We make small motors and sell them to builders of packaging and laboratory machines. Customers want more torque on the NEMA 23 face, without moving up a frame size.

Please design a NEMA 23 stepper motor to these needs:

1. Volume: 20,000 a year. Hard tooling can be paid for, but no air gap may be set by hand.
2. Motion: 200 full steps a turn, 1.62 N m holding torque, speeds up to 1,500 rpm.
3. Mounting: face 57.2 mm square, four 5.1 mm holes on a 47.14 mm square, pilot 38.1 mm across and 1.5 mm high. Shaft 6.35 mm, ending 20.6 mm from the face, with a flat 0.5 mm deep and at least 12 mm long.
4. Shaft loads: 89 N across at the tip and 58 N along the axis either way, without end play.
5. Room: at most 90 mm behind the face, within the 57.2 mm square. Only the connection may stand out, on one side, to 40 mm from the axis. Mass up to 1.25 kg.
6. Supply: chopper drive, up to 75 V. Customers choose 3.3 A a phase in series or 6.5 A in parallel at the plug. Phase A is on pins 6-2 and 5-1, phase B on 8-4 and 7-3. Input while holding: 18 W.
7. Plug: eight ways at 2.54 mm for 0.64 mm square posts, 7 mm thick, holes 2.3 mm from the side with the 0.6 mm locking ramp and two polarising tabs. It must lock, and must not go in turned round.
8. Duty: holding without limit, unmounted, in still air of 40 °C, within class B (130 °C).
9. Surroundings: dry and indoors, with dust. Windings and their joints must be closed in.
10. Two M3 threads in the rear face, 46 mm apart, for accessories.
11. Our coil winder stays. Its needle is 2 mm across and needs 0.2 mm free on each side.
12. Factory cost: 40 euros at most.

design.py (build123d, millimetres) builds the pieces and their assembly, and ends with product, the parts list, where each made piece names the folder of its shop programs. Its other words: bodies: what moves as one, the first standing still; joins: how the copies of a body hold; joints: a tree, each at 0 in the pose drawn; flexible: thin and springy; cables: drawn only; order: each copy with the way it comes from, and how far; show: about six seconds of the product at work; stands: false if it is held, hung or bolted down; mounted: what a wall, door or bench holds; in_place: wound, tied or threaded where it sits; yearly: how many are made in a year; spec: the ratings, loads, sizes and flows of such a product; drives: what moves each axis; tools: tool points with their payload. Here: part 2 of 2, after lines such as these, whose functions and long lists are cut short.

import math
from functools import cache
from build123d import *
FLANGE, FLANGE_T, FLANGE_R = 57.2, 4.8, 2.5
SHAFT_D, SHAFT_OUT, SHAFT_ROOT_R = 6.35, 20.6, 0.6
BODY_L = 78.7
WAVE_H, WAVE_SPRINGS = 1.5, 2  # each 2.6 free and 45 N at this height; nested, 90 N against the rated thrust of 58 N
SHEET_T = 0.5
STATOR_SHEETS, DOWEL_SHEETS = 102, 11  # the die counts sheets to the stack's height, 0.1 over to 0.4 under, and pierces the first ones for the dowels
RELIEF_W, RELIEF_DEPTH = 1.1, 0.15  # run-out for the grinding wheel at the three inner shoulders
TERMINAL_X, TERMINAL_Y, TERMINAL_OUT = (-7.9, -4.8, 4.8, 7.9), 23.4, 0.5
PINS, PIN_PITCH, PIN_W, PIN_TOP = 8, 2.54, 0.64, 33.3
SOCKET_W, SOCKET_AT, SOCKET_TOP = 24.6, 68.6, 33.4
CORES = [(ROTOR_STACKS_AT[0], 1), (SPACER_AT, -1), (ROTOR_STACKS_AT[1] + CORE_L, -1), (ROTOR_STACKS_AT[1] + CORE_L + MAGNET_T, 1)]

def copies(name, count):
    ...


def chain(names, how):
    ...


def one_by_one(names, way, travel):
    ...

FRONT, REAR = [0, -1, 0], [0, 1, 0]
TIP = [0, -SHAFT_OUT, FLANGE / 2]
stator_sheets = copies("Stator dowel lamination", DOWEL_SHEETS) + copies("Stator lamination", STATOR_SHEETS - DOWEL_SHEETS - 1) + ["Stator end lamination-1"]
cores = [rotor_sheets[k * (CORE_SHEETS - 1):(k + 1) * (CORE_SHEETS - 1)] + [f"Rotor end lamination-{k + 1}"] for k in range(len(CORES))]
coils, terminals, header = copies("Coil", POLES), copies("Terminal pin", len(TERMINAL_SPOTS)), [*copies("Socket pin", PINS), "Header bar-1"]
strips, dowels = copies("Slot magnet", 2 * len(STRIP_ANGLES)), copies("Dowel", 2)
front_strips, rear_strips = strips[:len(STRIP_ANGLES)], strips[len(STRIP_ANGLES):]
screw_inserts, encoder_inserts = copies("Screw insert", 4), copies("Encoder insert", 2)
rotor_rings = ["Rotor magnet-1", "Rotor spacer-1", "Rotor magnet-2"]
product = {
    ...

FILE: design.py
    "joins": [
        *chain(stator_sheets, "press"),
        *[["Encapsulation-1", name, "overmould"] for name in
          [*stator_sheets, "Slot insulator-1", "Terminal insulator-1", *coils, *terminals, "Ring board-1", *header, "Bearing sleeve-1", *screw_inserts, *encoder_inserts]],
        *[[name, "Terminal insulator-1", "press"] for name in terminals],
        *[[name, coils[k // len(TERMINAL_X)], "solder"] for k, name in enumerate(terminals)],
        *[[name, "Ring board-1", "solder"] for name in terminals + header[:PINS]],
        *[[name, "Front bell-1", "press"] for name in dowels],
        *[[name, stator_sheets[STATOR_SHEETS // 4], "glue"] for name in front_strips],
        *[[name, stator_sheets[3 * STATOR_SHEETS // 4], "glue"] for name in rear_strips],
        ["Label-1", stator_sheets[-2], "glue"], ["Label-1", "Encapsulation-1", "glue"],
        *[join for core in cores for join in chain(core, "press")],
        *[[name, "Shaft-1", "glue"] for name in sum(cores, [])[math.ceil(RELIEF_W / SHEET_T):]],
        ["Rotor magnet-1", cores[0][-1], "glue"], ["Rotor magnet-1", cores[1][-1], "glue"],
        ["Rotor spacer-1", cores[1][0], "glue"], ["Rotor spacer-1", cores[2][-1], "glue"],
        ["Rotor magnet-2", cores[2][0], "glue"], ["Rotor magnet-2", cores[3][0], "glue"],
        *[[name, "Shaft-1", "press"] for name in copies("Bearing inner ring", 2)],
        ["Circlip-1", "Front bell-1", "snap"],
    ],
    "joints": [{"name": "shaft", "type": "hinge", "on": "stator", "moves": "rotor", "at": [0, 0, FLANGE / 2], "axis": REAR}],
    # All eight coils and both magnets drive. 1.62 N m is the holding torque at rated current, which falls toward the top speed
    "drives": [{"joint": "shaft", "by": ["Coil-1", "Rotor magnet-1"], "rated": 1.62, "peak": 1.62, "speed": 9000, "brake": False}],
    "tools": [{"on": "Shaft-1", "at": TIP, "payload_kg": 9}],
    # Supply: an outside two-phase chopper drive on 24 to 75 V DC; 3.3 A a phase in series, 6.5 A in parallel, 3.3 A a pin either way.
    # The drive limits the current and has the fuse. The frame is earthed through its bare mounting face. The winding is class B,
    # 130 C, and the currents hold for the motor unmounted in still air of 40 C.
    # Phase A: pins 6-2 and 5-1, through the ring board to coils 1, 7, 5, 3. Phase B: pins 8-4 and 7-3, to coils 8, 6, 4, 2.
    # Along the current's way, each coil is wound against the one before. The coils end on pins that are soldered in the board, so the
    # motor has no cable: the drive's lead ends in a plug in the socket. There is no brake, encoder or sensor; the drive stops the motor.
    "cables": [],
    "order": [
        {"put": stator_sheets[:1]},
        *one_by_one(stator_sheets[1:], REAR, 5),
        # The stack is pressed flat with 20 kN, and its dowel holes are reamed. A fluted comb pushes a whole ring of slot magnets in
        # from each end, not yet magnetised, and holds them down while their glue cures.
        {"put": front_strips, "from": FRONT, "travel": 30},
        {"put": rear_strips, "from": REAR, "travel": 30},
        {"put": ["Slot insulator-1"], "from": FRONT, "travel": 30},
        {"group": "terminals", "steps": [{"put": ["Terminal insulator-1"]}, {"put": terminals, "from": REAR, "travel": 10}]},
        {"put": ["@terminals"], "from": REAR, "travel": 30},
        # The winder strips each end before it is wrapped. The wraps lie below the guards, rests and pegs, so a robot's iron solders them one by one, from outside.
        {"put": coils, "in_place": "wound"},
        {"group": "pin carrier", "steps": [{"put": ["Ring board-1"]}, {"put": header, "from": REAR, "travel": 10}]},
        {"put": ["@pin carrier"], "from": REAR, "travel": 15},
        # Sleeve and inserts are loaded on the mould's core and pins, and the encapsulation is moulded over them, not put on
        {"put": ["Bearing sleeve-1", *screw_inserts, *encoder_inserts], "from": REAR, "travel": 20},
        {"put": ["Encapsulation-1"], "from": REAR, "travel": 80},
        {"group": "bell", "steps": [{"put": ["Front bell-1"]}, {"put": dowels, "from": REAR, "travel": 10}]},
        {"put": ["@bell"], "from": FRONT, "travel": 15},
        {"put": copies("Body screw", 4), "from": FRONT, "travel": 75},  # 0.6 N m
        # The stator is now finished as one: the seat's floor is faced to its depth from the mounting face, which sets the springs' force;
        # bell, stack and sleeve are honed through and washed; and a pulse coil in the bore magnetises the slot magnets, north-south-north.
        {"put": ["Spring shim-1"], "from": FRONT, "travel": 80},
        *one_by_one(copies("Wave spring", WAVE_SPRINGS), FRONT, 80),
        {"group": "rotor", "steps": [
            {"put": ["Shaft-1"]},
            *[step for k, core in enumerate(cores) for step in [
                {"group": f"core {k + 1}", "steps": [{"put": core[:1]}, *one_by_one(core[1:], [0, CORES[k][1], 0], 5)]},
                {"put": [f"@core {k + 1}"], "from": REAR, "travel": 65},
                *one_by_one(rotor_rings[k:k + 1], REAR, 55)]],
            # The last core is picked, a sheet longer or shorter if need be, so that the pressed pack ends 1 short of the rear bearing's shoulder, within 0.25.
            # Once the glue has cured, the four cores are ground in one pass, with the shaft running on its journals; then washed and magnetised.
            {"put": ["Bearing inner ring-1", "Bearing outer ring-1"], "from": FRONT, "travel": 35},
            {"put": ["Bearing inner ring-2", "Bearing outer ring-2"], "from": REAR, "travel": 12}]},
        {"put": ["@rotor"], "from": FRONT, "travel": 80},
        {"put": ["Circlip-1"], "from": FRONT, "travel": 25},
        {"put": ["Label-1"], "from": [0, 0, -1], "travel": 60},
    ],
    "show": [{"move": {"shaft": 90}, "seconds": 1}, {"move": {"shaft": 180}, "seconds": 1},
             {"move": {"shaft": 900}, "seconds": 2.5, "steady": True}, {"move": {"shaft": 0}, "seconds": 2}],
    "stands": False,
    "mounted": ["Front bell-1"],
    "spec": {"size": [FLANGE, SHAFT_OUT + BODY_L, FLANGE / 2 + SOCKET_TOP], "grams": 1130, "volts": 75, "watts": 18, "mates": [["Front bell-1", "NEMA 23"]],
             "loads": [{"on": "Shaft-1", "newtons": 89, "way": [0, 0, -1], "at": TIP}, {"on": "Shaft-1", "newtons": 58, "way": REAR, "at": TIP},
                       {"joint": "shaft", "newton_metres": 1.62}]},
}
